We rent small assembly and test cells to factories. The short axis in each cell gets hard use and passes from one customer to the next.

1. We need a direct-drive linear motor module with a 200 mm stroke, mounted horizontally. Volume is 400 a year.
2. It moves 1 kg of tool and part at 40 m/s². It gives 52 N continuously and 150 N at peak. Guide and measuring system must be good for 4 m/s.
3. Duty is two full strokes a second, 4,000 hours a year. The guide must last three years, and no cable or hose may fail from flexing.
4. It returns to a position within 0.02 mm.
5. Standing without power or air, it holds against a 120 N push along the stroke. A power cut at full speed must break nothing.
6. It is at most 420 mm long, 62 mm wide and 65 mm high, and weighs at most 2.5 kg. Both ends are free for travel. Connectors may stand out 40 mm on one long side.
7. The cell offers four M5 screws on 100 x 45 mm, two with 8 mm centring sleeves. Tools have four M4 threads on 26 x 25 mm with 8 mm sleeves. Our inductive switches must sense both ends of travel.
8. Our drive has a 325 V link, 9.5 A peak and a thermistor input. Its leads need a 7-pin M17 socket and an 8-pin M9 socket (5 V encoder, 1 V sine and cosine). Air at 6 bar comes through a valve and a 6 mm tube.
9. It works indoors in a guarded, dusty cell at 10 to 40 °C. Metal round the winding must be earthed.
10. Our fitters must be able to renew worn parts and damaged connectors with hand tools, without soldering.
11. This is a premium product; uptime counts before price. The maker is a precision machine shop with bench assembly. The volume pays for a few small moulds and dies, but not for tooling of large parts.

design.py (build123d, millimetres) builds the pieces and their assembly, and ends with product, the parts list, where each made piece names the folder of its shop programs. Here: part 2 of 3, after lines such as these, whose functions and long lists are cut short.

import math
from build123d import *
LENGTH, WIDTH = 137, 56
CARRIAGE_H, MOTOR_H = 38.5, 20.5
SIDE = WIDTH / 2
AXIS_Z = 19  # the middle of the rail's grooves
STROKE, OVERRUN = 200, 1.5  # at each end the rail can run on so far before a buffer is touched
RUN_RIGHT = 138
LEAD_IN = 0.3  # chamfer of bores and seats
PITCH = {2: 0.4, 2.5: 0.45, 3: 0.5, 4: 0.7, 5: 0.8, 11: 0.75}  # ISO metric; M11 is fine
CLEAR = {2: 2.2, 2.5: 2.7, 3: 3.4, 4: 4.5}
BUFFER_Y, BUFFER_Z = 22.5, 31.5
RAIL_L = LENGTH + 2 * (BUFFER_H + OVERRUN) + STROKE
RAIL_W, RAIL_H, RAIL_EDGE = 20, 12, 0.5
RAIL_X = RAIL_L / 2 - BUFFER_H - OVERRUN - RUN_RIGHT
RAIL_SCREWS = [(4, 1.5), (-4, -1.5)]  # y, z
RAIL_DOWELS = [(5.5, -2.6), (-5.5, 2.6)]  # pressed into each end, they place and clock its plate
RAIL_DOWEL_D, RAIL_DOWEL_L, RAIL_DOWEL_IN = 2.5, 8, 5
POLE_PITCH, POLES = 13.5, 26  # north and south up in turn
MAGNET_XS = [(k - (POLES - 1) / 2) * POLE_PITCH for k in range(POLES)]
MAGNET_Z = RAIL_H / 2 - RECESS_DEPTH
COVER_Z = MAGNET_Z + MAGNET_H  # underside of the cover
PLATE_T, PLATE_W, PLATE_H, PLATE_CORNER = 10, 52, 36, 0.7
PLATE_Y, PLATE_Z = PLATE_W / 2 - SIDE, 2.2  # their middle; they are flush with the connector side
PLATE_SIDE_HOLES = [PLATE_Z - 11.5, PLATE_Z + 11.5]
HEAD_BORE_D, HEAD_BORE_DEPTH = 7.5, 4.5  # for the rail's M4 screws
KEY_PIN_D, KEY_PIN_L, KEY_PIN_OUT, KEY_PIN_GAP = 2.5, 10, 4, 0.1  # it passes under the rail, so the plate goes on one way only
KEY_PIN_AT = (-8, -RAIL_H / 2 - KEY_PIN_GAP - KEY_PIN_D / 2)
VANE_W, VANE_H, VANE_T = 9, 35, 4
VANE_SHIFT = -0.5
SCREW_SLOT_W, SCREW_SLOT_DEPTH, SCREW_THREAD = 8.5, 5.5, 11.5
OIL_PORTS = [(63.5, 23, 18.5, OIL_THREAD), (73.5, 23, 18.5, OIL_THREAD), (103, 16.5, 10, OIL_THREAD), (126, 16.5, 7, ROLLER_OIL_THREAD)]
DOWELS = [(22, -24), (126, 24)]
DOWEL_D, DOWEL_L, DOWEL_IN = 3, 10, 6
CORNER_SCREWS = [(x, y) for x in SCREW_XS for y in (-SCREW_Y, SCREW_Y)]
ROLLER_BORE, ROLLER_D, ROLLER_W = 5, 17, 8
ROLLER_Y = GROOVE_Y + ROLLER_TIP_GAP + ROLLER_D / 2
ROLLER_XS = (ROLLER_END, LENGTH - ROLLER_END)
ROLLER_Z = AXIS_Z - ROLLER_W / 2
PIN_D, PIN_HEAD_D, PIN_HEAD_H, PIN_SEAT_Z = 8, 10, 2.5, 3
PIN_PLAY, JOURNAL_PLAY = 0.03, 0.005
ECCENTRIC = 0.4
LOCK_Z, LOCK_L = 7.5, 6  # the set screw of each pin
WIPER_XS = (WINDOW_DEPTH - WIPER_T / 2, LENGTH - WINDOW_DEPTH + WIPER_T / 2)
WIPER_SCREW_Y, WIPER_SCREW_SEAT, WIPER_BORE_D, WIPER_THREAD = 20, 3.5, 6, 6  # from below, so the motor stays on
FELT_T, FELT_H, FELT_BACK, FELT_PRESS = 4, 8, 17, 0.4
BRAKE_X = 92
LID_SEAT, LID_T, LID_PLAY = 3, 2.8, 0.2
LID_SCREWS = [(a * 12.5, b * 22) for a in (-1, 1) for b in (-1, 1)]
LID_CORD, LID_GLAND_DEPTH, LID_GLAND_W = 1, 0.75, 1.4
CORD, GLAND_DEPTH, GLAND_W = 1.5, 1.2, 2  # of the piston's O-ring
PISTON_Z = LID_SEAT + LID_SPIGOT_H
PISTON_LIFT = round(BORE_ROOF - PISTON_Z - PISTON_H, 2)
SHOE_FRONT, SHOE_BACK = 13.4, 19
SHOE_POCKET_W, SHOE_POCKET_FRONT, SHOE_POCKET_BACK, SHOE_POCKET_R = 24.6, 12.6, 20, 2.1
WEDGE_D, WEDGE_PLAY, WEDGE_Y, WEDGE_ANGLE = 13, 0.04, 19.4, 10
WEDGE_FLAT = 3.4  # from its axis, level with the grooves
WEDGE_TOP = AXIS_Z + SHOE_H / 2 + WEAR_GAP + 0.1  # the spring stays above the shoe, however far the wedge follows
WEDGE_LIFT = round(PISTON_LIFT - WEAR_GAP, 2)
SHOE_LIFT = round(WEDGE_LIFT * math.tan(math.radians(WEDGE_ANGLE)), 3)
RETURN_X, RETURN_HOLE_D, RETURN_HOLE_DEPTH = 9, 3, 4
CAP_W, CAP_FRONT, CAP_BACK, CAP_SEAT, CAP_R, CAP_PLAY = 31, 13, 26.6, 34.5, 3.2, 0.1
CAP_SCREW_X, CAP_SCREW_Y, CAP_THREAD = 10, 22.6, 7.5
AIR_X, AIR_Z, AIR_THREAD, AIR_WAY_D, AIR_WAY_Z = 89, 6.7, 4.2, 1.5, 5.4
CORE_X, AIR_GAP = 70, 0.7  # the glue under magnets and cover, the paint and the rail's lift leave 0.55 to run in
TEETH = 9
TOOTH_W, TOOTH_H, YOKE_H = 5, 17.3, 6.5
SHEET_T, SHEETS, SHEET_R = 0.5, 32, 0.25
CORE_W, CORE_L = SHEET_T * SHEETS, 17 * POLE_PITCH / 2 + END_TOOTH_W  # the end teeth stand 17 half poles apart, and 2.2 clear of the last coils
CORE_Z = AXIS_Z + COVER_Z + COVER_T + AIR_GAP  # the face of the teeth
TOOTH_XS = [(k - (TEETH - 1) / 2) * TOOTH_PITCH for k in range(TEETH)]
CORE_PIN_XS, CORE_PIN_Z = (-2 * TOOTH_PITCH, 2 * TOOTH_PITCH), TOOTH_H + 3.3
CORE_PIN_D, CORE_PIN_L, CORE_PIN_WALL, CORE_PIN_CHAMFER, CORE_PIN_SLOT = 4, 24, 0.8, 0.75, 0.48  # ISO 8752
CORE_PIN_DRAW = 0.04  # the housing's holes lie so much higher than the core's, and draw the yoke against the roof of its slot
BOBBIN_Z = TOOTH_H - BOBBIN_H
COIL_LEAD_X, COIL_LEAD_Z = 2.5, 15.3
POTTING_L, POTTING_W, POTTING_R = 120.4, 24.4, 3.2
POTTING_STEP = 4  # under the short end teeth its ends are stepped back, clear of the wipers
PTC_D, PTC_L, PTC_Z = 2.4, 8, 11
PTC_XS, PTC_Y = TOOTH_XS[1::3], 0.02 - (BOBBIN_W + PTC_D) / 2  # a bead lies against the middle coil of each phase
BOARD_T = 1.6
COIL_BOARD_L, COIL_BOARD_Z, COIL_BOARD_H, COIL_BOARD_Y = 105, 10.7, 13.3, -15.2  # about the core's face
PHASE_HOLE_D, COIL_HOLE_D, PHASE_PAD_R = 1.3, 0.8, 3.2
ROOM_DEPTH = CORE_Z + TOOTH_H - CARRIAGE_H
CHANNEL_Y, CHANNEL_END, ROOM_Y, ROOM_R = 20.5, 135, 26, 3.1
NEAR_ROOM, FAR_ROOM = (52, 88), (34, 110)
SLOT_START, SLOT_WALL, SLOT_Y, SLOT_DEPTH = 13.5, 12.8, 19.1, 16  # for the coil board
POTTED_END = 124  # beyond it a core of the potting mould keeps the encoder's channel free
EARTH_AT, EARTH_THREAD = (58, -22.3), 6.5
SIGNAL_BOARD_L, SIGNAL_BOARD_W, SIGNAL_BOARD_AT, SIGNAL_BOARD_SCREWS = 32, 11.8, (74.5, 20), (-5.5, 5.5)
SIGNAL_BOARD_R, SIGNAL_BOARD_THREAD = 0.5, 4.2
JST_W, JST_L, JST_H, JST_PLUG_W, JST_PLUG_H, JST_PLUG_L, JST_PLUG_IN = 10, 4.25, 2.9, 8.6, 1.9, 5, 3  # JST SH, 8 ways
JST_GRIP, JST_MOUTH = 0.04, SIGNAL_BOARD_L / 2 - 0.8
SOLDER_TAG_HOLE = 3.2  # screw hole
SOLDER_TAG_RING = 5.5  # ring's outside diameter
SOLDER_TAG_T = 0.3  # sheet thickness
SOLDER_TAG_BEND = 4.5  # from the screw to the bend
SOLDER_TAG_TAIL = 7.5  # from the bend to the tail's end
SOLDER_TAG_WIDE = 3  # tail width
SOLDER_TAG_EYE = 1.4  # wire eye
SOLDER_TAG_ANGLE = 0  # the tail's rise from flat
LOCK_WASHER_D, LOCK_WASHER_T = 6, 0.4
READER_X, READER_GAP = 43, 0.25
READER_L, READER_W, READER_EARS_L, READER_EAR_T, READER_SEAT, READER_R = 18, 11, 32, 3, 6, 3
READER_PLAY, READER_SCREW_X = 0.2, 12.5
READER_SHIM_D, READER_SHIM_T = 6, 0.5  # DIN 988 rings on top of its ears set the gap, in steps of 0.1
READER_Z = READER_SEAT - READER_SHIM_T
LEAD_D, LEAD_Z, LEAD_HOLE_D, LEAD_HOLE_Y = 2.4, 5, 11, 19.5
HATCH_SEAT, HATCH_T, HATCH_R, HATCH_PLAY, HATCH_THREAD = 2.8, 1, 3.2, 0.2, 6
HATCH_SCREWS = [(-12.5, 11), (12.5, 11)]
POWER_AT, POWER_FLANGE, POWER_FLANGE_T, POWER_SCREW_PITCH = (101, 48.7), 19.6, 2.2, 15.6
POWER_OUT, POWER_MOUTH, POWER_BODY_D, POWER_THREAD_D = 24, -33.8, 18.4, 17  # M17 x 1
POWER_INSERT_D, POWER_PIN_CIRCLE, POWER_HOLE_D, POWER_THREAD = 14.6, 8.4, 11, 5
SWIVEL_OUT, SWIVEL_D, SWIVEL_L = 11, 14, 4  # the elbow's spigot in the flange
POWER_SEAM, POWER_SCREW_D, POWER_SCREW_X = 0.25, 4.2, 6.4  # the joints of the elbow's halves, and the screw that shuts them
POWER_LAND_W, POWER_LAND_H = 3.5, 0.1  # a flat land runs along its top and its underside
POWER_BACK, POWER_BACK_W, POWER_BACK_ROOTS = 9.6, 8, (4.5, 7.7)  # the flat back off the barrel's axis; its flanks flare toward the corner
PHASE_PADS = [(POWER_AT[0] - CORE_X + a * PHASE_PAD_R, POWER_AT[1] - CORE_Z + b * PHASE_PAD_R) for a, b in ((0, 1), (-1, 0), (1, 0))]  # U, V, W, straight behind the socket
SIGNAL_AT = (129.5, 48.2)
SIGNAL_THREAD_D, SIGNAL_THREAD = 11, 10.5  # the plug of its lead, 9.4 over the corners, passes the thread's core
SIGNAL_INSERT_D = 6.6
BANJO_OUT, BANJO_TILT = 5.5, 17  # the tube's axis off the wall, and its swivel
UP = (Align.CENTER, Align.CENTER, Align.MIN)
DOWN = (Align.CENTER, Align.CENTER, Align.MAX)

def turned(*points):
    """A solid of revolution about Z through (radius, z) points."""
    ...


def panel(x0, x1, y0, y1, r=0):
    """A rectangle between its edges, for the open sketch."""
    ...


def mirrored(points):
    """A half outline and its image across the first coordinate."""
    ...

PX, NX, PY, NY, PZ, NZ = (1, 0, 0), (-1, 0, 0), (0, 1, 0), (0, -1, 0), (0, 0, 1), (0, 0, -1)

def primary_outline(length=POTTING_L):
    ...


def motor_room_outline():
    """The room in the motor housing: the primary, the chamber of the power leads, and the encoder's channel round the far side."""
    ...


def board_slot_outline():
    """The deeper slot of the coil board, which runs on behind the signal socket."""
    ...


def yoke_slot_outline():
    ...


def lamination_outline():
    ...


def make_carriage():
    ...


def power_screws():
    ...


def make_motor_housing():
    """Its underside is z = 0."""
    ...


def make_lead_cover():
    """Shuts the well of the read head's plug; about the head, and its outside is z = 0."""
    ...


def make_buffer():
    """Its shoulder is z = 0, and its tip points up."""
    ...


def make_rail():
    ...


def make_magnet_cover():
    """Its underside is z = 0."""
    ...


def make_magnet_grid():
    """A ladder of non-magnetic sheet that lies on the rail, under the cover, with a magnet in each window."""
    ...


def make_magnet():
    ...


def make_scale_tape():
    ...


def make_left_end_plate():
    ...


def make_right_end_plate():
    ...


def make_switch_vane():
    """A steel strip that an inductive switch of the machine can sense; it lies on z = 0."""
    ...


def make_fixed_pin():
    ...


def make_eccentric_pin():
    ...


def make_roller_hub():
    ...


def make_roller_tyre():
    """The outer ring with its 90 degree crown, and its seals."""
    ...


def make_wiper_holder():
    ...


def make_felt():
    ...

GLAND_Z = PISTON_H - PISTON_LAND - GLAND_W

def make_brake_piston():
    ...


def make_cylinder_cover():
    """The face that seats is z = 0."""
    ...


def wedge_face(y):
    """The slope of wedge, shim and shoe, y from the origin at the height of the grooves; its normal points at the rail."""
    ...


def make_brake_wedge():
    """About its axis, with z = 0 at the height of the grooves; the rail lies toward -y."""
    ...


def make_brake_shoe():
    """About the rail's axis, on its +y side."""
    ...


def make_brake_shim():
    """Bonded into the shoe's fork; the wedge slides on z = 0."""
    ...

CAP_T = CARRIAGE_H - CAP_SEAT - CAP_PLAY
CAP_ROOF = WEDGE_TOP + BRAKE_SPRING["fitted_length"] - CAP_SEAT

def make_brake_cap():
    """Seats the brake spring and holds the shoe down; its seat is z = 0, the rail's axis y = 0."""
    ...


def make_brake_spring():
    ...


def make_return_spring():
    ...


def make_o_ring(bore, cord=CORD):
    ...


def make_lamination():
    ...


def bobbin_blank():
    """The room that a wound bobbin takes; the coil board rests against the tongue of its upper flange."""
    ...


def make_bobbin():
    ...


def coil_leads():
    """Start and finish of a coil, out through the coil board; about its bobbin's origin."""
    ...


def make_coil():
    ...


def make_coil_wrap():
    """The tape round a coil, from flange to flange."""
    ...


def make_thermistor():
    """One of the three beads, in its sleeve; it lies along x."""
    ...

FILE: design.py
def make_potting():
    """The resin, cast in the motor housing: it buries the winding, the coil board with all its joints, the thermistors and the earth tag. About the block's origin."""
    joint, roof = Plane.XY.offset(CARRIAGE_H), CARRIAGE_H + ROOM_DEPTH
    with BuildPart() as resin:
        # the chamber of the power leads
        extrude(joint * motor_room_outline(), ROOM_DEPTH, dir=PZ)
        extrude(joint * board_slot_outline(), SLOT_DEPTH, dir=PZ)
        split(bisect_by=Plane.XZ, keep=Keep.TOP)
        split(bisect_by=Plane.YZ.offset(POTTED_END), keep=Keep.BOTTOM)

        # round the primary, down to the face of the teeth, and along the yoke
        extrude(Plane.XY.offset(roof) * primary_outline(), TOOTH_H - POTTING_STEP, dir=NZ)
        extrude(Plane.XY.offset(CORE_Z) * primary_outline(POTTING_L - 2 * POTTING_STEP), POTTING_STEP, dir=PZ)
        extrude(Plane.XY.offset(roof) * yoke_slot_outline(), YOKE_H, dir=PZ)

        # what lies in it
        core = Pos(CORE_X, 0, CORE_Z)
        extrude(core * (Plane.XZ * lamination_outline()), CORE_W / 2, both=True, mode=Mode.SUBTRACT)
        with Locations(*[core * Pos(x, 0, CORE_PIN_Z) for x in CORE_PIN_XS]):
            Cylinder(CORE_PIN_D / 2, CORE_PIN_L, rotation=(90, 0, 0), mode=Mode.SUBTRACT)
        with Locations(*[core * Pos(x, 0, BOBBIN_Z) for x in TOOTH_XS]):
            add(bobbin_blank(), mode=Mode.SUBTRACT)
            add(coil_leads(), mode=Mode.SUBTRACT)
        with Locations(core * Pos(0, COIL_BOARD_Y, COIL_BOARD_Z)):
            Box(COIL_BOARD_L, BOARD_T, COIL_BOARD_H, align=(Align.CENTER, Align.MAX, Align.MIN), mode=Mode.SUBTRACT)
        with Locations(*[core * Pos(x, PTC_Y, PTC_Z) for x in PTC_XS]):
            add(make_thermistor(), mode=Mode.SUBTRACT)
        with Locations((*EARTH_AT, roof - SOLDER_TAG_T)):
            add(make_solder_tag(), mode=Mode.SUBTRACT)
        with Locations((*EARTH_AT, roof)):
            Cylinder(LOCK_WASHER_D / 2, SOLDER_TAG_T + LOCK_WASHER_T + BUTTON_HEADS[3][1], align=DOWN, mode=Mode.SUBTRACT)
    return resin.solids().sort_by(SortBy.VOLUME)[-1]


def coil_pads():
    return [(x + a * COIL_LEAD_X, COIL_LEAD_Z) for x in TOOTH_XS for a in (-1, 1)]


def make_coil_board():
    """Its x and y are the core's x and z."""
    with BuildPart() as board:
        with BuildSketch():
            panel(-COIL_BOARD_L / 2, COIL_BOARD_L / 2, COIL_BOARD_Z, COIL_BOARD_Z + COIL_BOARD_H)
            with Locations(*coil_pads()):
                Circle(COIL_HOLE_D / 2, mode=Mode.SUBTRACT)
            with Locations(*PHASE_PADS):
                Circle(PHASE_HOLE_D / 2, mode=Mode.SUBTRACT)
        extrude(amount=BOARD_T)
    return board.part


def make_signal_board():
    with BuildPart() as board:
        with BuildSketch():
            RectangleRounded(SIGNAL_BOARD_L, SIGNAL_BOARD_W, SIGNAL_BOARD_R)
            with Locations(*[(x, 0) for x in SIGNAL_BOARD_SCREWS]):
                Circle(CLEAR[2] / 2, mode=Mode.SUBTRACT)
        extrude(amount=BOARD_T)
    return board.part


# ---------------------------------------------------------------- bought units


def make_lead_socket():
    """Its mouth is x = 0 and faces +x; a rib keys the plug."""
    with BuildPart() as socket:
        Box(JST_L, JST_W, JST_H, align=(Align.MAX, Align.CENTER, Align.MIN))
        with Locations((0, 0, JST_H / 2)):
            add(make_lead_plug(JST_PLUG_W - JST_GRIP), mode=Mode.SUBTRACT)
    return socket.part


def make_lead_plug(width=JST_PLUG_W):
    with BuildPart() as plug:
        with Locations((-JST_PLUG_IN, 0, 0)):
            Box(JST_PLUG_L, width, JST_PLUG_H, align=(Align.MIN, Align.CENTER, Align.CENTER))
        with Locations((0, JST_PLUG_W / 2, -JST_PLUG_H / 2)):
            Box(2 * JST_PLUG_IN, 1, 1, mode=Mode.SUBTRACT)
        Box(JST_PLUG_L - JST_PLUG_IN, JST_PLUG_W + 0.4, JST_H - 0.1, align=(Align.MIN, Align.CENTER, Align.CENTER))
    return plug.part


def make_read_head():
    """The seat of its ears is z = 0."""
    with BuildPart() as head:
        with BuildSketch():
            RectangleRounded(READER_EARS_L, READER_W, READER_R)
            with Locations((-READER_SCREW_X, 0), (READER_SCREW_X, 0)):
                Circle(CLEAR[3] / 2, mode=Mode.SUBTRACT)
        extrude(amount=-READER_EAR_T)
        with BuildSketch():
            RectangleRounded(READER_L, READER_W, READER_R)
        extrude(amount=AXIS_Z - RAIL_H / 2 - READER_GAP - READER_Z)
        chamfer(head.edges().group_by(Axis.Z)[-1], 0.5)
        with Locations((0, READER_W / 2, LEAD_Z - READER_Z)):  # its socket is potted into its side
            Box(JST_W, JST_L, JST_H, align=(Align.CENTER, Align.MAX, Align.CENTER), mode=Mode.SUBTRACT)
    return head.part


def make_solder_tag():
    with BuildPart() as tag:
        Cylinder(SOLDER_TAG_RING / 2, SOLDER_TAG_T, align=(Align.CENTER, Align.CENTER, Align.MIN))
        with Locations((SOLDER_TAG_BEND / 2, 0, SOLDER_TAG_T / 2)):
            Box(SOLDER_TAG_BEND, SOLDER_TAG_WIDE, SOLDER_TAG_T)
        with Locations(Location((SOLDER_TAG_BEND, 0, SOLDER_TAG_T / 2), (90, 0, 0))):
            Cylinder(SOLDER_TAG_T / 2, SOLDER_TAG_WIDE)  # rounds the bend
        with Locations(Location((SOLDER_TAG_BEND, 0, SOLDER_TAG_T / 2), (0, -SOLDER_TAG_ANGLE, 0))):
            with Locations(((SOLDER_TAG_TAIL - SOLDER_TAG_WIDE / 2) / 2, 0, 0)):
                Box(SOLDER_TAG_TAIL - SOLDER_TAG_WIDE / 2, SOLDER_TAG_WIDE, SOLDER_TAG_T)
            with Locations((SOLDER_TAG_TAIL - SOLDER_TAG_WIDE / 2, 0, 0)):
                Cylinder(SOLDER_TAG_WIDE / 2, SOLDER_TAG_T)
                Cylinder(SOLDER_TAG_EYE / 2, 3 * SOLDER_TAG_T, mode=Mode.SUBTRACT)
        Cylinder(SOLDER_TAG_HOLE / 2, 3 * SOLDER_TAG_T, mode=Mode.SUBTRACT)
    return tag.part


MOUTH = Plane((POWER_MOUTH, -POWER_OUT, 0), x_dir=PZ, z_dir=PX)  # z runs from the power socket's mouth into its barrel


def make_power_flange():
    """The base of the angled socket; it lies on y = 0."""
    r = POWER_BODY_D / 2
    with BuildPart() as flange:
        with BuildSketch(Plane.XZ):
            RectangleRounded(POWER_FLANGE, POWER_FLANGE, 2.2)
        extrude(amount=9.5)
        with Locations(Plane.XZ):  # the base runs out in a cone toward the swivel
            add(turned((0, 0), (14, 0), (14, 4), (r + 0.2, 9.5), (0, 9.5)), mode=Mode.INTERSECT)
        with BuildSketch(Plane.XZ.offset(POWER_FLANGE_T)):
            with GridLocations(POWER_SCREW_PITCH + 4.6, POWER_SCREW_PITCH + 4.6, 2, 2):
                RectangleRounded(9.6, 9.6, 2.5)
        extrude(amount=10, mode=Mode.SUBTRACT)
        with BuildSketch(Plane.XZ):
            with GridLocations(POWER_SCREW_PITCH, POWER_SCREW_PITCH, 2, 2):
                Circle(CLEAR[2.5] / 2)
        extrude(amount=10, mode=Mode.SUBTRACT)
        with Locations(Plane.XZ):
            Cylinder(r - 0.6, SWIVEL_OUT, align=UP)
        with Locations(Plane.XZ.offset(SWIVEL_OUT)):
            Cylinder(SWIVEL_D / 2, SWIVEL_L, align=DOWN, mode=Mode.SUBTRACT)
    return flange.part


def make_power_socket():
    """The elbow of the angled socket, about its flange."""
    r, t, back = POWER_BODY_D / 2, POWER_THREAD_D / 2, -POWER_OUT - POWER_BACK
    with BuildPart() as shell:
        # the mitred elbow with its lands and its spigot, and the seam where its halves meet
        with BuildLine() as path:
            Polyline((0, -SWIVEL_OUT), (0, -POWER_OUT), (POWER_MOUTH + 15, -POWER_OUT))
        with BuildSketch(Plane.XZ.offset(SWIVEL_OUT)):
            Circle(r)
            Rectangle(POWER_LAND_W, 2 * (r + POWER_LAND_H))
        sweep(path=path.line, transition=Transition.RIGHT)
        with Locations(Plane.XZ.offset(SWIVEL_OUT)):
            Cylinder(SWIVEL_D / 2, SWIVEL_L, align=DOWN)
        with BuildSketch(Plane((0, -POWER_OUT, 0), x_dir=(1, -1, 0), z_dir=(1, 1, 0))):
            Rectangle(4 * r, 4 * r)
            Ellipse(math.sqrt(2) * (r - POWER_SEAM), r - POWER_SEAM, mode=Mode.SUBTRACT)
        extrude(amount=POWER_SEAM / 2, both=True, mode=Mode.SUBTRACT)

        # the flat back, with the seam across it
        for x, root in zip((POWER_MOUTH + 13.2, r - 0.3), POWER_BACK_ROOTS):
            with BuildSketch(Plane.YZ.offset(x)):
                Polygon((back, -POWER_BACK_W / 2), (-POWER_OUT - 5, -root), (-POWER_OUT - 5, root), (back, POWER_BACK_W / 2), align=None)
        loft()
        with BuildSketch(Plane.YZ.offset(POWER_SCREW_X - POWER_SCREW_D / 2)):
            panel(-POWER_OUT - 7, back - 1, -r, r)
            Polygon(*[(y, z) for z, y in mirrored([(POWER_BACK_W / 2 - POWER_SEAM, back + POWER_SEAM), (POWER_BACK_W / 2 + 1.3, -POWER_OUT - 7)])], align=None, mode=Mode.SUBTRACT)
        extrude(amount=POWER_SEAM, mode=Mode.SUBTRACT)

        crests = [p for k in range(6) for p in ((t - 0.5, 4.6 + k), (t, 5.1 + k))]
        with Locations(MOUTH):
            add(turned((0, 0), (t - 0.9, 0), (t - 0.5, 0.4), *crests, (t, 11), (t - 1.1, 11), (t - 1.1, 12.6), (r, 12.6), (r, 13.6), (r - 0.4, 13.6), (r - 0.4, 15.2), (0, 15.2)))
            Cylinder(POWER_INSERT_D / 2, 12, align=UP, mode=Mode.SUBTRACT)

        # the screw that shuts it: a round head with a hexalobular socket, in a counterbore
        with Locations(Plane((POWER_SCREW_X, back, 0), z_dir=NY)):
            Cylinder(POWER_SCREW_D / 2 + POWER_SEAM, 1, align=DOWN, mode=Mode.SUBTRACT)
            add(turned((0, -1), (POWER_SCREW_D / 2, -1), (POWER_SCREW_D / 2, 0.2), (POWER_SCREW_D / 2 - 0.3, 0.5), (0, 0.5)))
        with BuildSketch(Plane((POWER_SCREW_X, back - 0.5, 0), z_dir=NY)):
            Circle(1.2)
            with PolarLocations(1.3, 6):
                Circle(0.45, mode=Mode.SUBTRACT)
        extrude(amount=-1.2, mode=Mode.SUBTRACT)
    return shell.part


def insert(d, length, hollow, pins, pin_d):
    """The insulator of a socket, from its mouth inward along z, with a key and the holes of its pins."""
    with BuildPart() as body:
        Cylinder(d / 2, length, align=UP)
        Cylinder(d / 2 * 0.88, hollow, align=UP, mode=Mode.SUBTRACT)
        with Locations((d / 2 * 0.85, 0, 0)):
            Box(d / 12, d / 10, hollow, align=UP)
        with Locations(*pins):
            Cylinder(pin_d / 2, length - 1, align=UP, mode=Mode.SUBTRACT)
    return body.part


def contact(d, length):
    with BuildPart() as pin:
        Cylinder(d / 2, length, align=UP)
        fillet(pin.edges().sort_by(Axis.Z)[0], 0.4 * d)
    return pin.part


def ring_of(count, d):
    return [(0, 0)] + [(d / 2 * math.sin(2 * math.pi * k / count), d / 2 * math.cos(2 * math.pi * k / count)) for k in range(count)]


POWER_PINS, SIGNAL_PINS = ring_of(6, POWER_PIN_CIRCLE), ring_of(7, 3.6)
SIGNAL_OUT, SIGNAL_BACK = 9.6, 7


def make_power_insert():
    return insert(POWER_INSERT_D, 12, 7, POWER_PINS, 1)


def make_power_liner():
    """The insulating pilot that lines the hole in the housing's wall."""
    r, deep = POWER_HOLE_D / 2 - 0.05, SIDE - CHANNEL_Y - 0.5
    return turned((r - 0.6, 0), (r, 0), (r, deep - LEAD_IN), (r - LEAD_IN, deep), (r - 0.6, deep))


def make_power_pin():
    return contact(1, 10.8)


def make_signal_socket():
    """Its flange lies on z = 0; M9 x 0.5 in front, M11 x 0.75 behind."""
    r = SIGNAL_THREAD_D / 2
    with BuildPart() as shell:
        with BuildSketch():
            RegularPolygon(6.5, 6, major_radius=False)
            Circle(7.1, mode=Mode.INTERSECT)
        extrude(amount=1.5)
        add(turned((0, -SIGNAL_BACK), (r - 0.5, -SIGNAL_BACK), (r, 0.5 - SIGNAL_BACK), (r, 1), (5.6, 1), (5.6, 2.2), (5.2, 2.6), (4.5, 2.6), (4.5, 6.2), (4, 6.7), (3.6, 6.7), (3.6, 7.2),
                   (3.9, 7.2), (3.9, SIGNAL_OUT - 0.3), (3.6, SIGNAL_OUT), (0, SIGNAL_OUT)))
        Hole(SIGNAL_INSERT_D / 2)
    return shell.part


def make_signal_insert():
    return insert(SIGNAL_INSERT_D, SIGNAL_OUT + SIGNAL_BACK - 0.5, 5, SIGNAL_PINS, 0.6)


def make_signal_pin():
    return contact(0.6, SIGNAL_OUT + SIGNAL_BACK - 3)


BANJO_EYE_D, BANJO_EYE_H, BANJO_SLEEVE_D, BANJO_TUBE_D = 8.2, 10, 9.2, 6


def make_banjo_bolt():
    """Its seat on the wall is z = 0; the air passes a cross hole and its hollow stem."""
    with BuildPart() as bolt:
        add(turned((0, -3.5), (2.1, -3.5), (2.5, -3.1), (2.5, 0), (3.9, 0), (3.9, 0.6), (2.5, 0.6), (2.5, BANJO_EYE_H), (0, BANJO_EYE_H)))
        with BuildSketch(Plane.XY.offset(BANJO_EYE_H)):
            RegularPolygon(3.5, 6, major_radius=False, rotation=20)
        extrude(amount=3)
        with Locations((0, 0, BANJO_OUT)):
            Cylinder(1.2, 10, align=DOWN, mode=Mode.SUBTRACT)
            Cylinder(1.2, 6, rotation=(0, 90, 0), mode=Mode.SUBTRACT)
    return bolt.part


def make_banjo_eye():
    """The tube's axis runs along +x."""
    with BuildPart() as eye:
        with Locations((0, 0, 0.6)):
            Cylinder(BANJO_EYE_D / 2, BANJO_EYE_H - 0.6, align=UP)
        with Locations(Plane((0, 0, BANJO_OUT), z_dir=PX)):
            Cylinder(3.2, 6, align=UP)
            Cylinder(1.2, 6, align=UP, mode=Mode.SUBTRACT)
        Hole(2.5)
    return eye.part


def make_banjo_sleeve():
    r = BANJO_SLEEVE_D / 2
    return turned((3.2, 4.6), (r - 1, 4.6), (r, 5.6), (r, 14.4), (3.7, 14.4), (3.7, 11), (BANJO_TUBE_D / 2, 11), (BANJO_TUBE_D / 2, 6), (3.2, 6))


def make_release_ring():
    return turned((BANJO_TUBE_D / 2, 11), (3.7, 11), (3.7, 15), (5, 15), (5, 16), (4.6, 16.4), (3.3, 16.4), (BANJO_TUBE_D / 2, 16))


# ---------------------------------------------------------------- standard parts

CAP_HEADS = {2: (3.8, 1.5), 2.5: (4.5, 2), 3: (5.5, 2.5), 4: (7, 3)}  # ISO 4762: head, key
BUTTON_HEADS = {3: (5.7, 1.65, 2)}  # ISO 7380: head, height, key
SET_KEYS = {3: 1.5, 4: 2}  # ISO 4026


def screw(d, length, head, key, depth):
    """A shank under a head given by its (radius, z) points, with a hexagon socket."""
    with BuildPart() as body:
        add(turned((0, -length), (0.38 * d, -length), (d / 2, 0.12 * d - length), *head, (0, head[-1][1])))
        with BuildSketch(Plane.XY.offset(head[-1][1])):
            RegularPolygon(key / 2, 6, major_radius=False)
        extrude(amount=-depth, mode=Mode.SUBTRACT)
    return body.part


def make_cap_screw(d, length):
    head, key = CAP_HEADS[d]
    return screw(d, length, [(d / 2, 0), (head / 2, 0), (head / 2, 0.9 * d), (head / 2 - 0.1 * d, d)], key, 0.55 * d)


def make_button_screw(d, length):
    head, h, key = BUTTON_HEADS[d]
    return screw(d, length, [(d / 2, 0), (head / 2, 0), (head / 2, 0.15 * h), (0.46 * head, 0.4 * h), (0.35 * head, 0.78 * h), (0.23 * head, h)], key, 0.65 * h)


def make_countersunk_screw(d, length):
    return screw(d, length, [(d / 2, -0.62 * d), (1.12 * d, 0)], 2, 0.44 * d)


def make_set_screw(d, length):
    return screw(d, length, [(d / 2, 0)], SET_KEYS[d], 0.39 * length)


def make_nut():
    """ISO 4032 M4."""
    with BuildPart() as nut:
        with BuildSketch():
            RegularPolygon(3.5, 6, major_radius=False)
        extrude(amount=3.2)
        add(turned((2, 0), (3.45, 0), (4.2, 0.5), (4.2, 2.7), (3.45, 3.2), (2, 3.2)), mode=Mode.INTERSECT)
    return nut.part


def make_lock_washer():
    """DIN 6798 A, M3, pressed flat."""
    with BuildPart() as washer:
        with BuildSketch():
            Circle(LOCK_WASHER_D / 2)
            Circle(SOLDER_TAG_HOLE / 2, mode=Mode.SUBTRACT)
            with PolarLocations(LOCK_WASHER_D / 2, 9):
                Rectangle(1.4, 0.3, mode=Mode.SUBTRACT)
        extrude(amount=LOCK_WASHER_T)
    return washer.part


def make_spring_pin():
    """ISO 8752, as it sits in its hole: it runs down from z = 0, and its slot faces -y."""
    with BuildPart() as pin:
        with Locations((0, 0, -CORE_PIN_L / 2)):
            Cylinder(CORE_PIN_D / 2, CORE_PIN_L)
            chamfer(pin.edges().filter_by(GeomType.CIRCLE), CORE_PIN_CHAMFER, 0.5 * CORE_PIN_WALL)
            Cylinder(CORE_PIN_D / 2 - CORE_PIN_WALL, CORE_PIN_L, mode=Mode.SUBTRACT)
        with Locations((0, -CORE_PIN_D / 2, -CORE_PIN_L / 2)):
            Box(CORE_PIN_SLOT, CORE_PIN_D, CORE_PIN_L, mode=Mode.SUBTRACT)
    return pin.part


def make_shim_ring():
    """DIN 988, for M3."""
    with BuildPart() as ring:
        Cylinder(READER_SHIM_D / 2, READER_SHIM_T, align=UP)
        Hole(3.06 / 2)
    return ring.part


def make_dowel(d, length):
    with BuildPart() as pin:
        Cylinder(d / 2, length, align=UP)
        chamfer(pin.edges().filter_by(GeomType.CIRCLE), 0.1 * d)
    return pin.part


# ---------------------------------------------------------------- assembly


def on(normal, x, y, z):
    """The place of a piece whose own z points along the normal."""
    return Plane((x, y, z), z_dir=normal).location


if __name__ == "__main__":
    TOP = CARRIAGE_H + MOTOR_H
    SIDES = (-1, 1)
    rail = Pos(RAIL_X, 0, AXIS_Z)
    ends = {out: rail * Pos(out * RAIL_L / 2, 0, 0) for out in SIDES}
    core = Pos(CORE_X, 0, CORE_Z)
    hand = {-1: Rot(0, 0, 180), 1: Rot(0, 0, 0)}  # from the far side to the near one
    brake = {side: Pos(BRAKE_X, 0, 0) * hand[side] for side in SIDES}
    wipers = [Pos(x, 0, 0) * hand[side] for x in WIPER_XS for side in SIDES]
    ROLLERS = [(x, -ROLLER_Y) for x in ROLLER_XS] + [(x + ECCENTRIC, ROLLER_Y) for x in ROLLER_XS]
    power = Pos(POWER_AT[0], -SIDE, POWER_AT[1])
    mouth = power * MOUTH.location
    signal = Pos(SIGNAL_AT[0], -SIDE, SIGNAL_AT[1]) * Rot(90, 0, 0)
    signal_mouth = signal * Pos(0, 0, SIGNAL_OUT - 0.5) * Rot(180, 0, 0)
    banjo = Pos(AIR_X, -SIDE, AIR_Z) * Rot(90, 0, 0) * Rot(0, 0, 180 - BANJO_TILT)
    tube = banjo * on(PX, 0, 0, BANJO_OUT)
    ROOF = CARRIAGE_H + ROOM_DEPTH
    signal_board = Pos(*SIGNAL_BOARD_AT, ROOF) * Rot(180, 0, 0)
    reader = Pos(READER_X, 0, READER_Z)
    sockets = [signal_board * hand[side] * Pos(JST_MOUTH, 0, BOARD_T) for side in SIDES] + [Pos(READER_X, READER_W / 2, LEAD_Z - JST_H / 2) * Rot(0, 0, 90)]

    magnet, lamination, bobbin, coil, wrap = make_magnet(), make_lamination(), make_bobbin(), make_coil(), make_coil_wrap()
    buffer, vane, holder, felt = make_buffer(), make_switch_vane(), make_wiper_holder(), make_felt()
    fixed_pin, eccentric_pin, hub, tyre = make_fixed_pin(), make_eccentric_pin(), make_roller_hub(), make_roller_tyre()
    wedge, shoe, cap = make_brake_wedge(), make_brake_shoe(), make_brake_cap()

    assembly = Compound(children=[
        Location() * make_carriage(),  # Carriage-1
        Pos(0, 0, CARRIAGE_H) * make_motor_housing(),  # Motor housing-1
        *[Pos(x, y, TOP - SCREW_SLOT_DEPTH) * make_cap_screw(4, 25) for x, y in CORNER_SCREWS],  # Motor screw
        *[Pos(x, y, CARRIAGE_H - DOWEL_IN) * make_dowel(DOWEL_D, DOWEL_L) for x, y in DOWELS],  # Motor dowel
        *[on(way, x, side * BUFFER_Y, BUFFER_Z) * buffer for x, way in ((0, NX), (LENGTH, PX)) for side in SIDES],  # Buffer
        *[on(NY, x, LEAD_IN - SIDE, z) * make_set_screw(3, 3) for x, z, *_ in OIL_PORTS],  # Oil plug

        rail * make_rail(),  # Rail-1

        *[ends[out] * on((out, 0, 0), -out * RAIL_DOWEL_IN, y, z) * make_dowel(RAIL_DOWEL_D, RAIL_DOWEL_L) for out in SIDES for y, z in RAIL_DOWELS],  # Rail dowel
        rail * Pos(0, 0, RAIL_H / 2) * make_magnet_grid(),  # Magnet grid-1
        *[rail * Pos(x, 0, MAGNET_Z) * magnet for x in MAGNET_XS],  # Magnet
        rail * Pos(0, 0, COVER_Z) * make_magnet_cover(),  # Magnet cover-1
        rail * Pos(0, 0, -RAIL_H / 2) * make_scale_tape(),  # Scale tape-1
        ends[-1] * make_left_end_plate(),  # Left end plate-1
        ends[1] * make_right_end_plate(),  # Right end plate-1
        *[ends[out] * on((out, 0, 0), out * (PLATE_T - HEAD_BORE_DEPTH), y, z) * make_cap_screw(4, 14) for out in SIDES for y, z in RAIL_SCREWS],  # Rail screw
        *[ends[out] * on((out, 0, 0), -out * KEY_PIN_OUT, *KEY_PIN_AT) * make_dowel(KEY_PIN_D, KEY_PIN_L) for out in SIDES],  # Key pin
        *[ends[out] * Pos(out * PLATE_T / 2 + VANE_SHIFT, PLATE_Y + PLATE_W / 2, PLATE_Z) * Rot(-90, 0, 0) * vane for out in SIDES],  # Switch vane
        *[ends[out] * on(PY, out * PLATE_T / 2, PLATE_Y + PLATE_W / 2 + VANE_T, z) * make_countersunk_screw(3, 8) for out in SIDES for z in PLATE_SIDE_HOLES],  # Vane screw

        *[Pos(x, -ROLLER_Y, PIN_SEAT_Z) * fixed_pin for x in ROLLER_XS],  # Fixed pin
        *[Pos(x, ROLLER_Y, PIN_SEAT_Z) * eccentric_pin for x in ROLLER_XS],  # Eccentric pin
        *[on((0, side, 0), x, side * (ROLLER_Y + (PIN_D - PIN_PLAY) / 2 + LOCK_L), LOCK_Z) * make_set_screw(4, LOCK_L) for side in SIDES for x in ROLLER_XS],  # Lock screw
        *[Pos(x, y, ROLLER_Z) * hub for x, y in ROLLERS],  # Roller inner ring
        *[Pos(x, y, ROLLER_Z) * tyre for x, y in ROLLERS],  # Roller outer ring
        *[Pos(x, y, ROLLER_Z + ROLLER_W) * make_nut() for x, y in ROLLERS],  # Roller nut
        *[place * holder for place in wipers],  # Wiper holder
        *[place * Plane.YZ.location * Pos(0, AXIS_Z, -FELT_T / 2) * felt for place in wipers],  # Felt
        *[place * on(NZ, 0, WIPER_SCREW_Y, WIPER_SCREW_SEAT) * make_cap_screw(3, 12) for place in wipers],  # Wiper screw

        Pos(BRAKE_X, 0, PISTON_Z) * make_brake_piston(),  # Brake piston-1
        Pos(BRAKE_X, 0, PISTON_Z + GLAND_Z + GLAND_W / 2) * make_o_ring(39.5),  # Piston seal-1
        Pos(BRAKE_X, 0, LID_SEAT) * make_cylinder_cover(),  # Cylinder cover-1
        Pos(BRAKE_X, 0, LID_SEAT + LID_GLAND_DEPTH / 2) * make_o_ring(44, LID_CORD),  # Cover seal-1
        *[on(NZ, BRAKE_X + x, y, LID_SEAT - LID_T) * make_countersunk_screw(3, 8) for x, y in LID_SCREWS],  # Cover screw
        *[brake[side] * Pos(0, WEDGE_Y, AXIS_Z) * wedge for side in SIDES],  # Brake wedge
        *[brake[side] * Pos(0, 0, AXIS_Z) * shoe for side in SIDES],  # Brake shoe
        *[brake[side] * Pos(0, 0, AXIS_Z) * wedge_face(WEDGE_Y - WEDGE_FLAT).location * make_brake_shim() for side in SIDES],  # Brake shim
        *[brake[side] * Pos(0, WEDGE_Y, WEDGE_TOP) * make_brake_spring() for side in SIDES],  # Brake spring
        *[brake[side] * on(PY, a * RETURN_X, SHOE_POCKET_FRONT, AXIS_Z) * make_return_spring() for side in SIDES for a in SIDES],  # Return spring
        *[brake[side] * Pos(0, 0, CAP_SEAT) * cap for side in SIDES],  # Brake cap
        *[brake[side] * Pos(a * CAP_SCREW_X, CAP_SCREW_Y, CAP_SEAT + CAP_T) * make_countersunk_screw(3, 10) for side in SIDES for a in SIDES],  # Cap screw
        banjo * make_banjo_bolt(),  # Air elbow bolt-1
        banjo * make_banjo_eye(),  # Air elbow eye-1
        tube * make_banjo_sleeve(),  # Air elbow sleeve-1
        tube * make_release_ring(),  # Air elbow ring-1

        *[core * Pos(0, CORE_W / 2 - k * SHEET_T, 0) * Rot(90, 0, 0) * lamination for k in range(SHEETS)],  # Lamination
        *[core * Pos(x, 0, BOBBIN_Z) * bobbin for x in TOOTH_XS],  # Bobbin
        *[core * Pos(x, 0, BOBBIN_Z) * coil for x in TOOTH_XS],  # Coil
        *[core * Pos(x, 0, BOBBIN_Z) * wrap for x in TOOTH_XS],  # Coil wrap
        *[core * Pos(x, PTC_Y, PTC_Z) * make_thermistor() for x in PTC_XS],  # Thermistor
        Location() * make_potting(),  # Potting-1
        core * Pos(0, COIL_BOARD_Y, 0) * Rot(90, 0, 0) * make_coil_board(),  # Coil board-1
        *[core * Pos(x, CORE_PIN_L / 2, CORE_PIN_Z + CORE_PIN_DRAW / 2) * Rot(-90, 0, 0) * make_spring_pin() for x in CORE_PIN_XS],  # Core pin
        Pos(*EARTH_AT, ROOF - SOLDER_TAG_T) * make_solder_tag(),  # Earth tag-1
        on(NZ, *EARTH_AT, ROOF - SOLDER_TAG_T) * make_lock_washer(),  # Earth lock washer-1
        on(NZ, *EARTH_AT, ROOF - SOLDER_TAG_T - LOCK_WASHER_T) * make_button_screw(3, 6),  # Earth screw-1

        power * make_power_flange(),  # Power flange-1
        power * make_power_socket(),  # Power socket-1
        power * on(PY, 0, 0, 0) * make_power_liner(),  # Power liner-1
        mouth * make_power_insert(),  # Power insert-1
        *[mouth * Pos(x, y, 0.2) * make_power_pin() for x, y in POWER_PINS],  # Power pin
        mouth * Pos(0, 0, 11.8) * make_o_ring(14.8),  # Power seal-1
        *[on(NY, x, -SIDE - POWER_FLANGE_T, z) * make_cap_screw(2.5, 6) for x, z in power_screws()],  # Socket screw
        signal * make_signal_socket(),  # Signal socket-1
        signal_mouth * make_signal_insert(),  # Signal insert-1
        *[signal_mouth * Pos(x, y, 1.5) * make_signal_pin() for x, y in SIGNAL_PINS],  # Signal pin
        signal_board * make_signal_board(),  # Signal board-1
        *[signal_board * Pos(x, 0, BOARD_T) * make_cap_screw(2, 5) for x in SIGNAL_BOARD_SCREWS],  # Board screw
        *[place * make_lead_socket() for place in sockets],  # Lead socket
        *[place * Pos(0, 0, JST_H / 2) * make_lead_plug() for place in sockets],  # Lead plug
        reader * make_read_head(),  # Read head-1
        *[reader * Pos(a * READER_SCREW_X, 0, 0) * make_shim_ring() for a in SIDES],  # Head shim
        *[reader * on(NZ, a * READER_SCREW_X, 0, -READER_EAR_T) * make_button_screw(3, 8) for a in SIDES],  # Head screw
        Pos(READER_X, 0, HATCH_SEAT - HATCH_T) * make_lead_cover(),  # Lead cover-1
        *[on(NZ, READER_X + x, y, HATCH_SEAT - HATCH_T) * make_button_screw(3, 6) for x, y in HATCH_SCREWS],  # Lead cover screw
    ])

    def made(material, finish, **more):
        return {"material": material, "finish": finish, **more}

    def unit(name, material, finish, grams, **more):
        return {"bought": name, "material": material, "finish": finish, "grams": grams, **more}

    def thread(male, d, start, end):
        return {"male": male, "d": d, "pitch": PITCH[d], "from": start, "to": end}

    ALUMINIUM, BLACK = "aluminium 6061-T6", "#38383c anodised aluminium"
    own = {
        "Carriage": made(ALUMINIUM, "#504e4e anodised aluminium"),
        "Motor housing": made(ALUMINIUM, BLACK),
        "Lead cover": made("stainless steel 304", "stainless steel"),
        "Buffer": made("TPU", "#5b8fc0 plastic"),
        "Rail": made("steel C45", "ground steel"),
        "Magnet grid": made("stainless steel 304", "stainless steel"),
        "Magnet cover": made("stainless steel 304", "#a3a392 paint"),
        "Left end plate": made(ALUMINIUM, BLACK),
        "Right end plate": made(ALUMINIUM, BLACK),
        "Switch vane": made("mild steel S235", "blackened steel"),
        "Fixed pin": made("alloy steel 42CrMo4", "blackened steel"),
        "Eccentric pin": made("alloy steel 42CrMo4", "blackened steel"),
        "Wiper holder": made(ALUMINIUM, BLACK),
        "Felt": made("felt", "grey felt"),
        "Brake piston": made(ALUMINIUM, "#6b6a60 anodised aluminium"),
        "Cylinder cover": made(ALUMINIUM, BLACK),
        "Brake wedge": made("tool steel O1", "ground steel"),
        "Brake shoe": made("phosphor bronze", "bronze"),
        "Brake shim": made("phosphor bronze", "bronze"),
        "Brake spring": made("spring steel", "blackened steel"),
        "Return spring": made("stainless steel 304", "stainless steel"),
        "Brake cap": made(ALUMINIUM, "aluminium"),
        "Lamination": made("electrical steel M400-50A", "steel"),
        "Bobbin": made("PPS-GF40", "#4a3b2c plastic"),
        "Coil board": made("FR4", "green"),
        "Signal board": made("FR4", "green"),
    }
    ROLLER = "track roller bearing 5 x 17 x 8, double row, 90 degree crown, sealed, 2.2 kN"  # a bearing maker's special for this rail, two rows of eight 2.5 mm balls
    ELBOW = "push-in banjo elbow M5, 6 mm tube, swivelling, 10 bar"
    POWER = "angled flange connector M17, 7 crimp pins, 630 V 14 A"
    SIGNAL = "panel connector M9, 8 pins, 125 V 1 A"
    bought = {
        "Motor screw": {"bought": "ISO4762 M4x25", "finish": "zinc steel"},
        "Motor dowel": {"bought": "ISO2338 3x10"},
        "Oil plug": {"bought": "ISO4026 M3x3", "finish": "steel"},
        "Magnet": unit("block magnet NdFeB N42SH, 16 x 11.5 x 5, nickel plated, north face marked", "NdFeB", "nickel", 6.9),
        "Scale tape": unit("magnetic scale tape 10 x 1.3, 1 mm poles, with reference mark, self-adhesive", "ferrite on steel", "#2b2622 plastic", 20),
        "Rail screw": {"bought": "ISO4762 M4x14", "material": "alloy steel, class 12.9", "finish": "blackened steel"},
        "Rail dowel": {"bought": "ISO2338 2.5x8"},
        "Key pin": {"bought": "ISO2338 2.5x10", "finish": "blackened steel"},
        "Vane screw": {"bought": "ISO10642 M3x8", "finish": "blackened steel"},
        "Lock screw": {"bought": "ISO4026 M4x6"},
        "Roller inner ring": unit(ROLLER, "bearing steel", "ground steel", 1.5),
        "Roller outer ring": unit(ROLLER, "bearing steel", "ground steel", 8.5),
        "Roller nut": {"bought": "ISO4032 M4"},
        "Wiper screw": {"bought": "ISO4762 M3x12"},
        "Piston seal": {"bought": "ORING 39.5x1.5", "material": "rubber NBR"},
        "Cover seal": {"bought": "ORING 44x1", "material": "rubber NBR"},
        "Cover screw": {"bought": "ISO10642 M3x8"},
        "Cap screw": {"bought": "ISO10642 M3x10"},
        "Air elbow bolt": unit(ELBOW, "brass", "nickel", 3, threads=[thread(True, 5, [0, 0, 0], [0, 0, -3.5])]),
        "Air elbow eye": unit(ELBOW, "PBT", "#232a86 plastic", 0.5),
        "Air elbow sleeve": unit(ELBOW, "brass", "nickel", 2.5),
        "Air elbow ring": unit(ELBOW, "acetal", "#a9a9ad plastic", 0.2),
        "Coil": unit("enamelled copper wire 0.425 mm, class 180, 150 turns, 1.0 ohm", "copper", "copper", 10.7),
        "Coil wrap": unit("polyimide insulating tape 0.05 mm, class 180, 6 kV, two turns", "polyimide", "#c8801e plastic", 0.14),
        "Thermistor": unit("bead of a triple PTC thermistor 130 C, DIN 44082, reinforced sleeve and PTFE leads, 4 kV", "ceramic", "black plastic", 0.1),
        "Potting": unit("epoxy potting resin, heat conducting, class F", "epoxy", "#1c1c1c plastic", 37),
        "Core pin": unit("slotted spring pin ISO 8752 4 x 24, heavy duty, 11.24 kN", "spring steel", "oiled spring steel", 1.411),
        "Earth tag": unit("solder tag M3, straight", "brass, tinned", "tinned", 0.105),
        "Earth lock washer": unit("toothed lock washer DIN 6798 A, M3", "spring steel", "zinc steel", 0.06),
        "Earth screw": {"bought": "ISO7380 M3x6"},
        "Power flange": unit(POWER, "zinc", "zinc steel", 14),
        "Power socket": unit(POWER, "zinc", "zinc steel", 38),
        "Power insert": unit(POWER, "PA6", "black plastic", 2),
        "Power liner": unit(POWER, "PA6", "black plastic", 0.15),
        "Power pin": unit(POWER, "brass", "gold", 0.07),
        "Power seal": unit(POWER, "rubber FKM", "black rubber", 0.1),
        "Socket screw": {"bought": "ISO4762 M2.5x6", "finish": "stainless steel"},
        "Signal socket": unit(SIGNAL, "brass", "nickel", 6, threads=[thread(True, SIGNAL_THREAD_D, [0, 0, 0], [0, 0, -SIGNAL_BACK])]),
        "Signal insert": unit(SIGNAL, "PA6", "black plastic", 0.6),
        "Signal pin": unit(SIGNAL, "brass", "gold", 0.03),
        "Board screw": {"bought": "ISO4762 M2x5"},
        "Lead socket": unit("board socket JST SM08B-SRSS-TB, 8 ways, keyed, 50 V 1 A", "PA6", "#efe9d8 plastic", 0.2),
        "Lead plug": unit("crimp plug JST SHR-08V-S, 8 ways, keyed, 50 V 1 A", "PBT", "white plastic", 0.1),
        "Read head": unit("magnetic linear encoder read head, 1 mm poles, sin/cos 1 Vpp, 5 V 30 mA, potted, pluggable", "aluminium", "aluminium", 8),
        "Head shim": unit("shim ring 3 x 6 x 0.5, steel, DIN 988", "steel strip, cold rolled", "steel", 0.083),
        "Head screw": {"bought": "ISO7380 M3x8"},
        "Lead cover screw": {"bought": "ISO7380 M3x6"},
    }

    def each(name, count):
        return [f"{name}-{k + 1}" for k in range(count)]

    def put(copies, way=None, travel=0, **more):
        return {"put": copies if isinstance(copies, list) else [copies], **({"from": way, "travel": travel} if way else {}), **more}

    def group(name, *steps):
        return {"group": name, "steps": list(steps)}

    def lead(d, colour, *points):
        """A wire in the block, through (place, direction) points."""
        return {"d": d, "finish": f"{colour} plastic", "through": [["block", *point] for point in points]}

    def phase_lead(colour, pad):
        """From its pad, straight through the wall into the power socket."""
        x, z = CORE_X + pad[0], CORE_Z + pad[1]
        return lead(1.4, colour, ((x, COIL_BOARD_Y - BOARD_T + 0.2, z), NY), ((x, -SIDE, z), NY))

    def sensor_lead(way):
        """From the last bead at one end, under the coil board, back along its front, and up into the power socket."""
        r, low, front = 3, CORE_Z + COIL_BOARD_Z - 0.6, PTC_Y - 6
        bead, turn, rise = CORE_X + way * (PTC_XS[-1] + PTC_L / 2), CORE_X + way * (TOOTH_XS[-1] - 1), POWER_AT[0] + way * 2
        return lead(0.8, "white", ((bead, PTC_Y, CORE_Z + PTC_Z), (way, 0, 0)), ((turn, PTC_Y, low), (way, 0, 0)), ((turn + way * r, PTC_Y - r, low), NY), ((turn, front, low), (-way, 0, 0)),
                    ((rise + way * r, front, low), (-way, 0, 0)), ((rise, front, low + r), PZ), ((rise, front - r, low + 2 * r), NY), ((rise, -SIDE, low + 2 * r), NY))

    NAMES = {-1: "near", 1: "far"}
    NUMBER = {-1: 1, 1: 2}
    PLUG_Z, PLUG_OUT = ROOF - BOARD_T - JST_H / 2, JST_MOUTH + JST_PLUG_L - JST_PLUG_IN
    LEAD_R = 3.1 * LEAD_D
    TAG_Z = ROOF - SOLDER_TAG_T - 0.7
    RUN = [RUN_RIGHT - STROKE - OVERRUN, RUN_RIGHT + OVERRUN]  # from buffer to buffer

    product = {
        "name": "Linear motor module, 200 mm stroke",
        "yearly": 400,
        "pieces": {**{name: {"folder": name.lower().replace(" ", "_"), **entry} for name, entry in own.items()}, **bought},
        "bodies": {
            "block": ["Carriage-1", "Motor housing-1"],
            "rail": ["Rail-1", *each("Rail dowel", 4), "Magnet grid-1", *each("Magnet", POLES), "Magnet cover-1", "Scale tape-1", "Left end plate-1", "Right end plate-1",
                     *each("Rail screw", 4), *each("Key pin", 2), *each("Switch vane", 2), *each("Vane screw", 4)],
            **{f"roller {k}": [f"Roller outer ring-{k}"] for k in range(1, 5)},
            "piston": ["Brake piston-1", "Piston seal-1"],
            **{f"{NAMES[side]} wedge": [f"Brake wedge-{NUMBER[side]}"] for side in SIDES},
            **{f"{NAMES[side]} shoe": [f"Brake shoe-{NUMBER[side]}", f"Brake shim-{NUMBER[side]}"] for side in SIDES},
        },
        "joins": [
            *[[copy, "Carriage-1", "press"] for copy in each("Motor dowel", 2)],
            *[[copy, "Carriage-1", "glue"] for copy in each("Buffer", 4)],
            *[[copy, "Rail-1", "glue"] for copy in each("Magnet", POLES) + ["Magnet grid-1", "Scale tape-1"]],
            *[[copy, "Rail-1", "press"] for copy in each("Rail dowel", 4)],
            *[[f"Brake shim-{k}", f"Brake shoe-{k}", "glue"] for k in (1, 2)],
            *[["Magnet cover-1", copy, "glue"] for copy in each("Magnet", POLES)],
            ["Key pin-1", "Left end plate-1", "press"],
            ["Key pin-2", "Right end plate-1", "press"],
            *[[f"Lamination-{k + 1}", f"Lamination-{k}", "glue"] for k in range(1, SHEETS)],
            *[[copy, "Potting-1", "glue"] for copy in ["Lamination-1", f"Lamination-{SHEETS}", *each("Bobbin", TEETH), *each("Thermistor", 3), "Coil board-1", "Motor housing-1"]],
            *[[f"Coil-{k}", f"Bobbin-{k}", "linked"] for k in range(1, TEETH + 1)],
            *[[f"Coil wrap-{k}", f"Coil-{k}", "glue"] for k in range(1, TEETH + 1)],
            *[[copy, "Coil board-1", "solder"] for copy in each("Coil", TEETH)],
            *[[pin, copy, "press"] for pin in each("Core pin", 2) for copy in ["Motor housing-1", *each("Lamination", SHEETS)]],
            *[[f"Lead socket-{k}", "Signal board-1", "solder"] for k in (1, 2)],
            ["Lead socket-3", "Read head-1", "glue"],
            *[[f"Lead plug-{k}", f"Lead socket-{k}", "press"] for k in (1, 2, 3)],  # plugged by hand, and held by the housing's friction lock
            *[[copy, f"{name} insert-1", "press"] for name, pins in (("Power", POWER_PINS), ("Signal", SIGNAL_PINS)) for copy in [f"{name} socket-1", *each(f"{name} pin", len(pins))]],
            ["Power socket-1", "Power flange-1", "crimp"],  # a stiff swivel, set once to suit the cable
            ["Air elbow sleeve-1", "Air elbow eye-1", "press"],
            ["Air elbow ring-1", "Air elbow sleeve-1", "press"],  # it is captive, and slides in to free the tube
            # thread locker of medium strength, which a key undoes
            *[[copy, "Carriage-1", "glue"] for copy in each("Oil plug", 4) + each("Lock screw", 4) + each("Motor screw", 4) + each("Head screw", 2) + each("Lead cover screw", 2)],
            *[[nut, pin, "glue"] for nut, pin in zip(each("Roller nut", 4), each("Fixed pin", 2) + each("Eccentric pin", 2))],
            *[[copy, "Rail-1", "glue"] for copy in each("Rail screw", 4)],
            *[[copy, f"{name} end plate-1", "glue"] for copy, name in zip(each("Vane screw", 4), ("Left", "Left", "Right", "Right"))],
            *[[f"Wiper screw-{k}", f"Wiper holder-{k}", "glue"] for k in range(1, 5)],
            ["Signal socket-1", "Motor housing-1", "glue"],
        ],
        "joints": [
            {"name": "stroke", "type": "slide", "on": "block", "moves": "rail", "at": [LENGTH / 2, 0, AXIS_Z], "axis": PX, "range": RUN, "after": {"brake": PISTON_LIFT}},
            *[{"name": f"roller {k + 1}", "type": "hinge", "on": "block", "moves": f"roller {k + 1}", "at": [x, y, AXIS_Z], "axis": PZ} for k, (x, y) in enumerate(ROLLERS)],
            {"name": "brake", "type": "slide", "on": "block", "moves": "piston", "at": [BRAKE_X, 0, PISTON_Z], "axis": PZ, "range": [0, PISTON_LIFT], "holds_by": "load"},
            *[{"name": f"{NAMES[side]} wedge", "type": "slide", "on": "block", "moves": f"{NAMES[side]} wedge", "at": [BRAKE_X, side * WEDGE_Y, AXIS_Z], "axis": PZ, "range": [0, WEDGE_LIFT]} for side in SIDES],
            *[{"name": f"{NAMES[side]} shoe", "type": "slide", "on": "block", "moves": f"{NAMES[side]} shoe", "at": [BRAKE_X, side * SHOE_FRONT, AXIS_Z], "axis": [0, side, 0], "range": [0, SHOE_LIFT]} for side in SIDES],
        ],
        "stops": [
            {"joint": "stroke", "at": RUN[1], "between": ["Left end plate-1", "Buffer-1"]},
            {"joint": "stroke", "at": RUN[0], "between": ["Right end plate-1", "Buffer-3"]},
            {"joint": "brake", "at": 0, "between": ["Brake piston-1", "Cylinder cover-1"]},
            {"joint": "brake", "at": PISTON_LIFT, "between": ["Brake piston-1", "Carriage-1"]},
        ],
        "couples": [{"follows": f"roller {k}", "drive": "stroke", "between": [f"Roller outer ring-{k}", "Rail-1"], "friction": True} for k in range(1, 5)],
        "followers": [
            *[{"joint": f"{NAMES[side]} wedge", "between": [f"Brake wedge-{NUMBER[side]}", "Brake piston-1"], "toward": -1} for side in SIDES],
            *[{"joint": f"{NAMES[side]} shoe", "between": [f"Brake shim-{NUMBER[side]}", f"Brake wedge-{NUMBER[side]}"], "toward": 1} for side in SIDES],
        ],
        "springs": [
            *[{"copy": f"Brake spring-{NUMBER[side]}", "from": [f"{NAMES[side]} wedge", [BRAKE_X, side * WEDGE_Y, WEDGE_TOP]], "to": ["block", [BRAKE_X, side * WEDGE_Y, CAP_SEAT + CAP_ROOF]]} for side in SIDES],
            *[{"copy": f"Return spring-{2 * NUMBER[side] + NUMBER[a] - 2}", "from": ["block", [BRAKE_X + side * a * RETURN_X, side * SHOE_POCKET_FRONT, AXIS_Z]],
               "to": [f"{NAMES[side]} shoe", [BRAKE_X + side * a * RETURN_X, side * (SHOE_FRONT + RETURN_HOLE_DEPTH), AXIS_Z]]} for side in SIDES for a in SIDES],
        ],
        # 450 turns a phase give 27.5 N/A: 52 N at 1.9 A, and 150 N within 9.5 A, where the teeth saturate.
        # The drive holds it to the rated 40 m/s2, which peaks at 2.8 m/s in this stroke; guide and encoder are good for 4 m/s.
        "drives": [{"joint": "stroke", "by": ["Coil-5", "Magnet-16"], "rated": 52, "peak": 150, "speed": 4000, "brake": True}],
        "tools": [{"on": "Right end plate-1", "at": [RAIL_X + RAIL_L / 2 + PLATE_T, PLATE_Y, AXIS_Z + PLATE_Z], "payload_kg": 1}],
        # Supplies, all from the servo drive in its cabinet, which has the fuses, and whose safe torque off is the stop circuit:
        #   motor, 3 phases from a 325 V link, 1.9 A rated and 9.5 A peak: power socket, leads U, V and W of 0.5 mm2, coil board, nine coils in star; all under resin
        #   earth: power socket, green lead, tag on the motor housing; on to the core through its spring pins, and to the carriage through its seat, which is left bare; the end plates' seats on the rail are left bare too, for the sliding earth contact that the rail still lacks
        #   thermistors, 2.5 V 1 mA, to the drive's temperature input: power socket, white leads, three beads in series; sleeved, and on no board
        #   encoder, 5 V 30 mA, sin, cos and reference to the drive's encoder input: signal socket, 8-core lead, signal board, a lead with a plug at each end, read head
        #   brake, air at 6 bar from a 24 V 3/2 valve on the drive's brake output: air elbow; vented, the brake closes
        "cables": [
            *[phase_lead(colour, pad) for colour, pad in zip(("black", "brown", "grey"), PHASE_PADS)],
            lead(1.4, "green", ((EARTH_AT[0] + 10.5, EARTH_AT[1], TAG_Z), PX), ((NEAR_ROOM[1] - 3, -19.3, TAG_Z), PX), ((POWER_AT[0] - 4.5, -19.3, TAG_Z), PX),
                 ((POWER_AT[0], -23.8, TAG_Z), NY), ((POWER_AT[0], -SIDE, TAG_Z), NY)),
            *[sensor_lead(way) for way in SIDES],
            *[lead(0.8, "white", ((CORE_X + a + PTC_L / 2, PTC_Y, CORE_Z + PTC_Z), PX), ((CORE_X + b - PTC_L / 2, PTC_Y, CORE_Z + PTC_Z), PX)) for a, b in zip(PTC_XS, PTC_XS[1:])],
            lead(LEAD_D, "grey", ((SIGNAL_AT[0] + 1.5, SIGNAL_BACK - SIDE, SIGNAL_AT[1] - 1.5), PY), ((CHANNEL_END - 2.4, -11, 45.2), PY), ((CHANNEL_END - 2.4, 9.3, PLUG_Z), PY),
                 ((CHANNEL_END - 10.4, 17.3, PLUG_Z), NX), ((FAR_ROOM[1] - 2, 17.3, PLUG_Z), NX), ((SIGNAL_BOARD_AT[0] + PLUG_OUT, SIGNAL_BOARD_AT[1], PLUG_Z), NX)),
            # its long upright run swings in the hole, which gives the 3 mm that the plug travels
            lead(LEAD_D, "black", ((READER_X, READER_W / 2 + JST_PLUG_L - JST_PLUG_IN, LEAD_Z), PY), ((READER_X, LEAD_HOLE_Y - LEAD_R, LEAD_Z), PY), ((READER_X, LEAD_HOLE_Y, LEAD_Z + LEAD_R), PZ),
                 ((READER_X, LEAD_HOLE_Y, PLUG_Z - LEAD_R), PZ), ((READER_X + LEAD_R, SIGNAL_BOARD_AT[1], PLUG_Z), PX), ((SIGNAL_BOARD_AT[0] - PLUG_OUT, SIGNAL_BOARD_AT[1], PLUG_Z), PX)),
        ],
        "order": [
            # the carriage with its guide
            put("Carriage-1"),
            *[put([f"Roller inner ring-{k}", f"Roller outer ring-{k}"], path=[[0, -side * 1.5, 0], [way * 30, 0, 0]]) for k, (side, way) in enumerate([(side, way) for side in SIDES for way in SIDES], 1)],
            put(each("Fixed pin", 2) + each("Eccentric pin", 2), NZ, 35),
            put(each("Roller nut", 4), PZ, 20),
            put(each("Lock screw", 2), NY, 15),  # of the fixed pins
            # the brake's cylinder and shoes; the bore and the piston's seal get pneumatic grease
            group("piston", put("Brake piston-1"), put("Piston seal-1", PZ, 10)),
            put("@piston", NZ, 15),
            put("Cover seal-1", NZ, 10),
            put("Cylinder cover-1", NZ, 10),
            put(each("Cover screw", 4), NZ, 12),
            *[step for side in SIDES for step in (
                group(f"{NAMES[side]} shoe", put(f"Brake shoe-{NUMBER[side]}"), put([f"Return spring-{2 * NUMBER[side] - k}" for k in (1, 0)], (0, -side, 0), 12)),
                put(f"@{NAMES[side]} shoe", PZ, 30))],
            put(["Air elbow bolt-1", "Air elbow eye-1", "Air elbow sleeve-1", "Air elbow ring-1"], NY, 10),
            # the magnets go into the grid's windows, marked face up and down in turn; a pole finder checks them before the cover goes on
            group("magnet rail", put("Rail-1"), put(["Rail dowel-1", "Rail dowel-2"], NX, 10), put(["Rail dowel-3", "Rail dowel-4"], PX, 10),
                  put("Magnet grid-1", PZ, 10), put(each("Magnet", POLES), PZ, 10), put("Magnet cover-1", PZ, 10), put("Scale tape-1", NZ, 10)),
            # the rail slides in between the slack shoes; the eccentrics are set and locked, and then each wedge is gauged and gets its shim
            put("@magnet rail", NX, RAIL_L),
            put(each("Lock screw", 4)[2:], PY, 15),
            put(each("Brake shim", 2), PZ, 25),
            put(each("Brake wedge", 2), PZ, 30),  # with MoS2 paste (friction 0.08 at most) on slope and back, and none on the shoe's nose
            put(each("Brake spring", 2), PZ, 20),
            put(each("Brake cap", 2), PZ, 20),
            put(each("Cap screw", 4), PZ, 15),
            *[step for k, way in enumerate((NX, NX, PX, PX), 1) for step in (
                group(f"wiper {k}", put(f"Wiper holder-{k}"), put(f"Felt-{k}", PY if k % 2 else NY, 15)),
                put(f"@wiper {k}", way, RUN_RIGHT + 20))],
            put(each("Wiper screw", 4), NZ, 20),
            put(each("Oil plug", 4), NY, 10),
            put(["Buffer-1", "Buffer-2"], NX, 10),
            put(["Buffer-3", "Buffer-4"], PX, 10),
            put(each("Motor dowel", 2), PZ, 15),
            put(each("Head shim", 2), NZ, 15),
            group("read head", put("Read head-1"), put("Lead socket-3", PY, 10)),  # it is bought with its socket
            put("@read head", NZ, 15),
            put(each("Head screw", 2), NZ, 15),
            # the primary; every joint is soldered on the bench: the phase leads to the coil board, the coils to it, and the earth lead to its tag
            *[group(f"winding {k}", put(f"Bobbin-{k}"), put(f"Coil-{k}", in_place="wound"), put(f"Coil wrap-{k}", in_place="wound")) for k in range(1, TEETH + 1)],
            group("primary", put("Lamination-1"), *[put(copy, NY, 5) for copy in each("Lamination", SHEETS)[1:]],
                  *[put(f"@winding {k}", NZ, 20) for k in range(1, TEETH + 1)],
                  put(each("Thermistor", 3), NY, 10), put("Coil board-1", NY, 10)),
            group("signal board", put("Signal board-1"), put(each("Lead socket", 2), NZ, 10)),
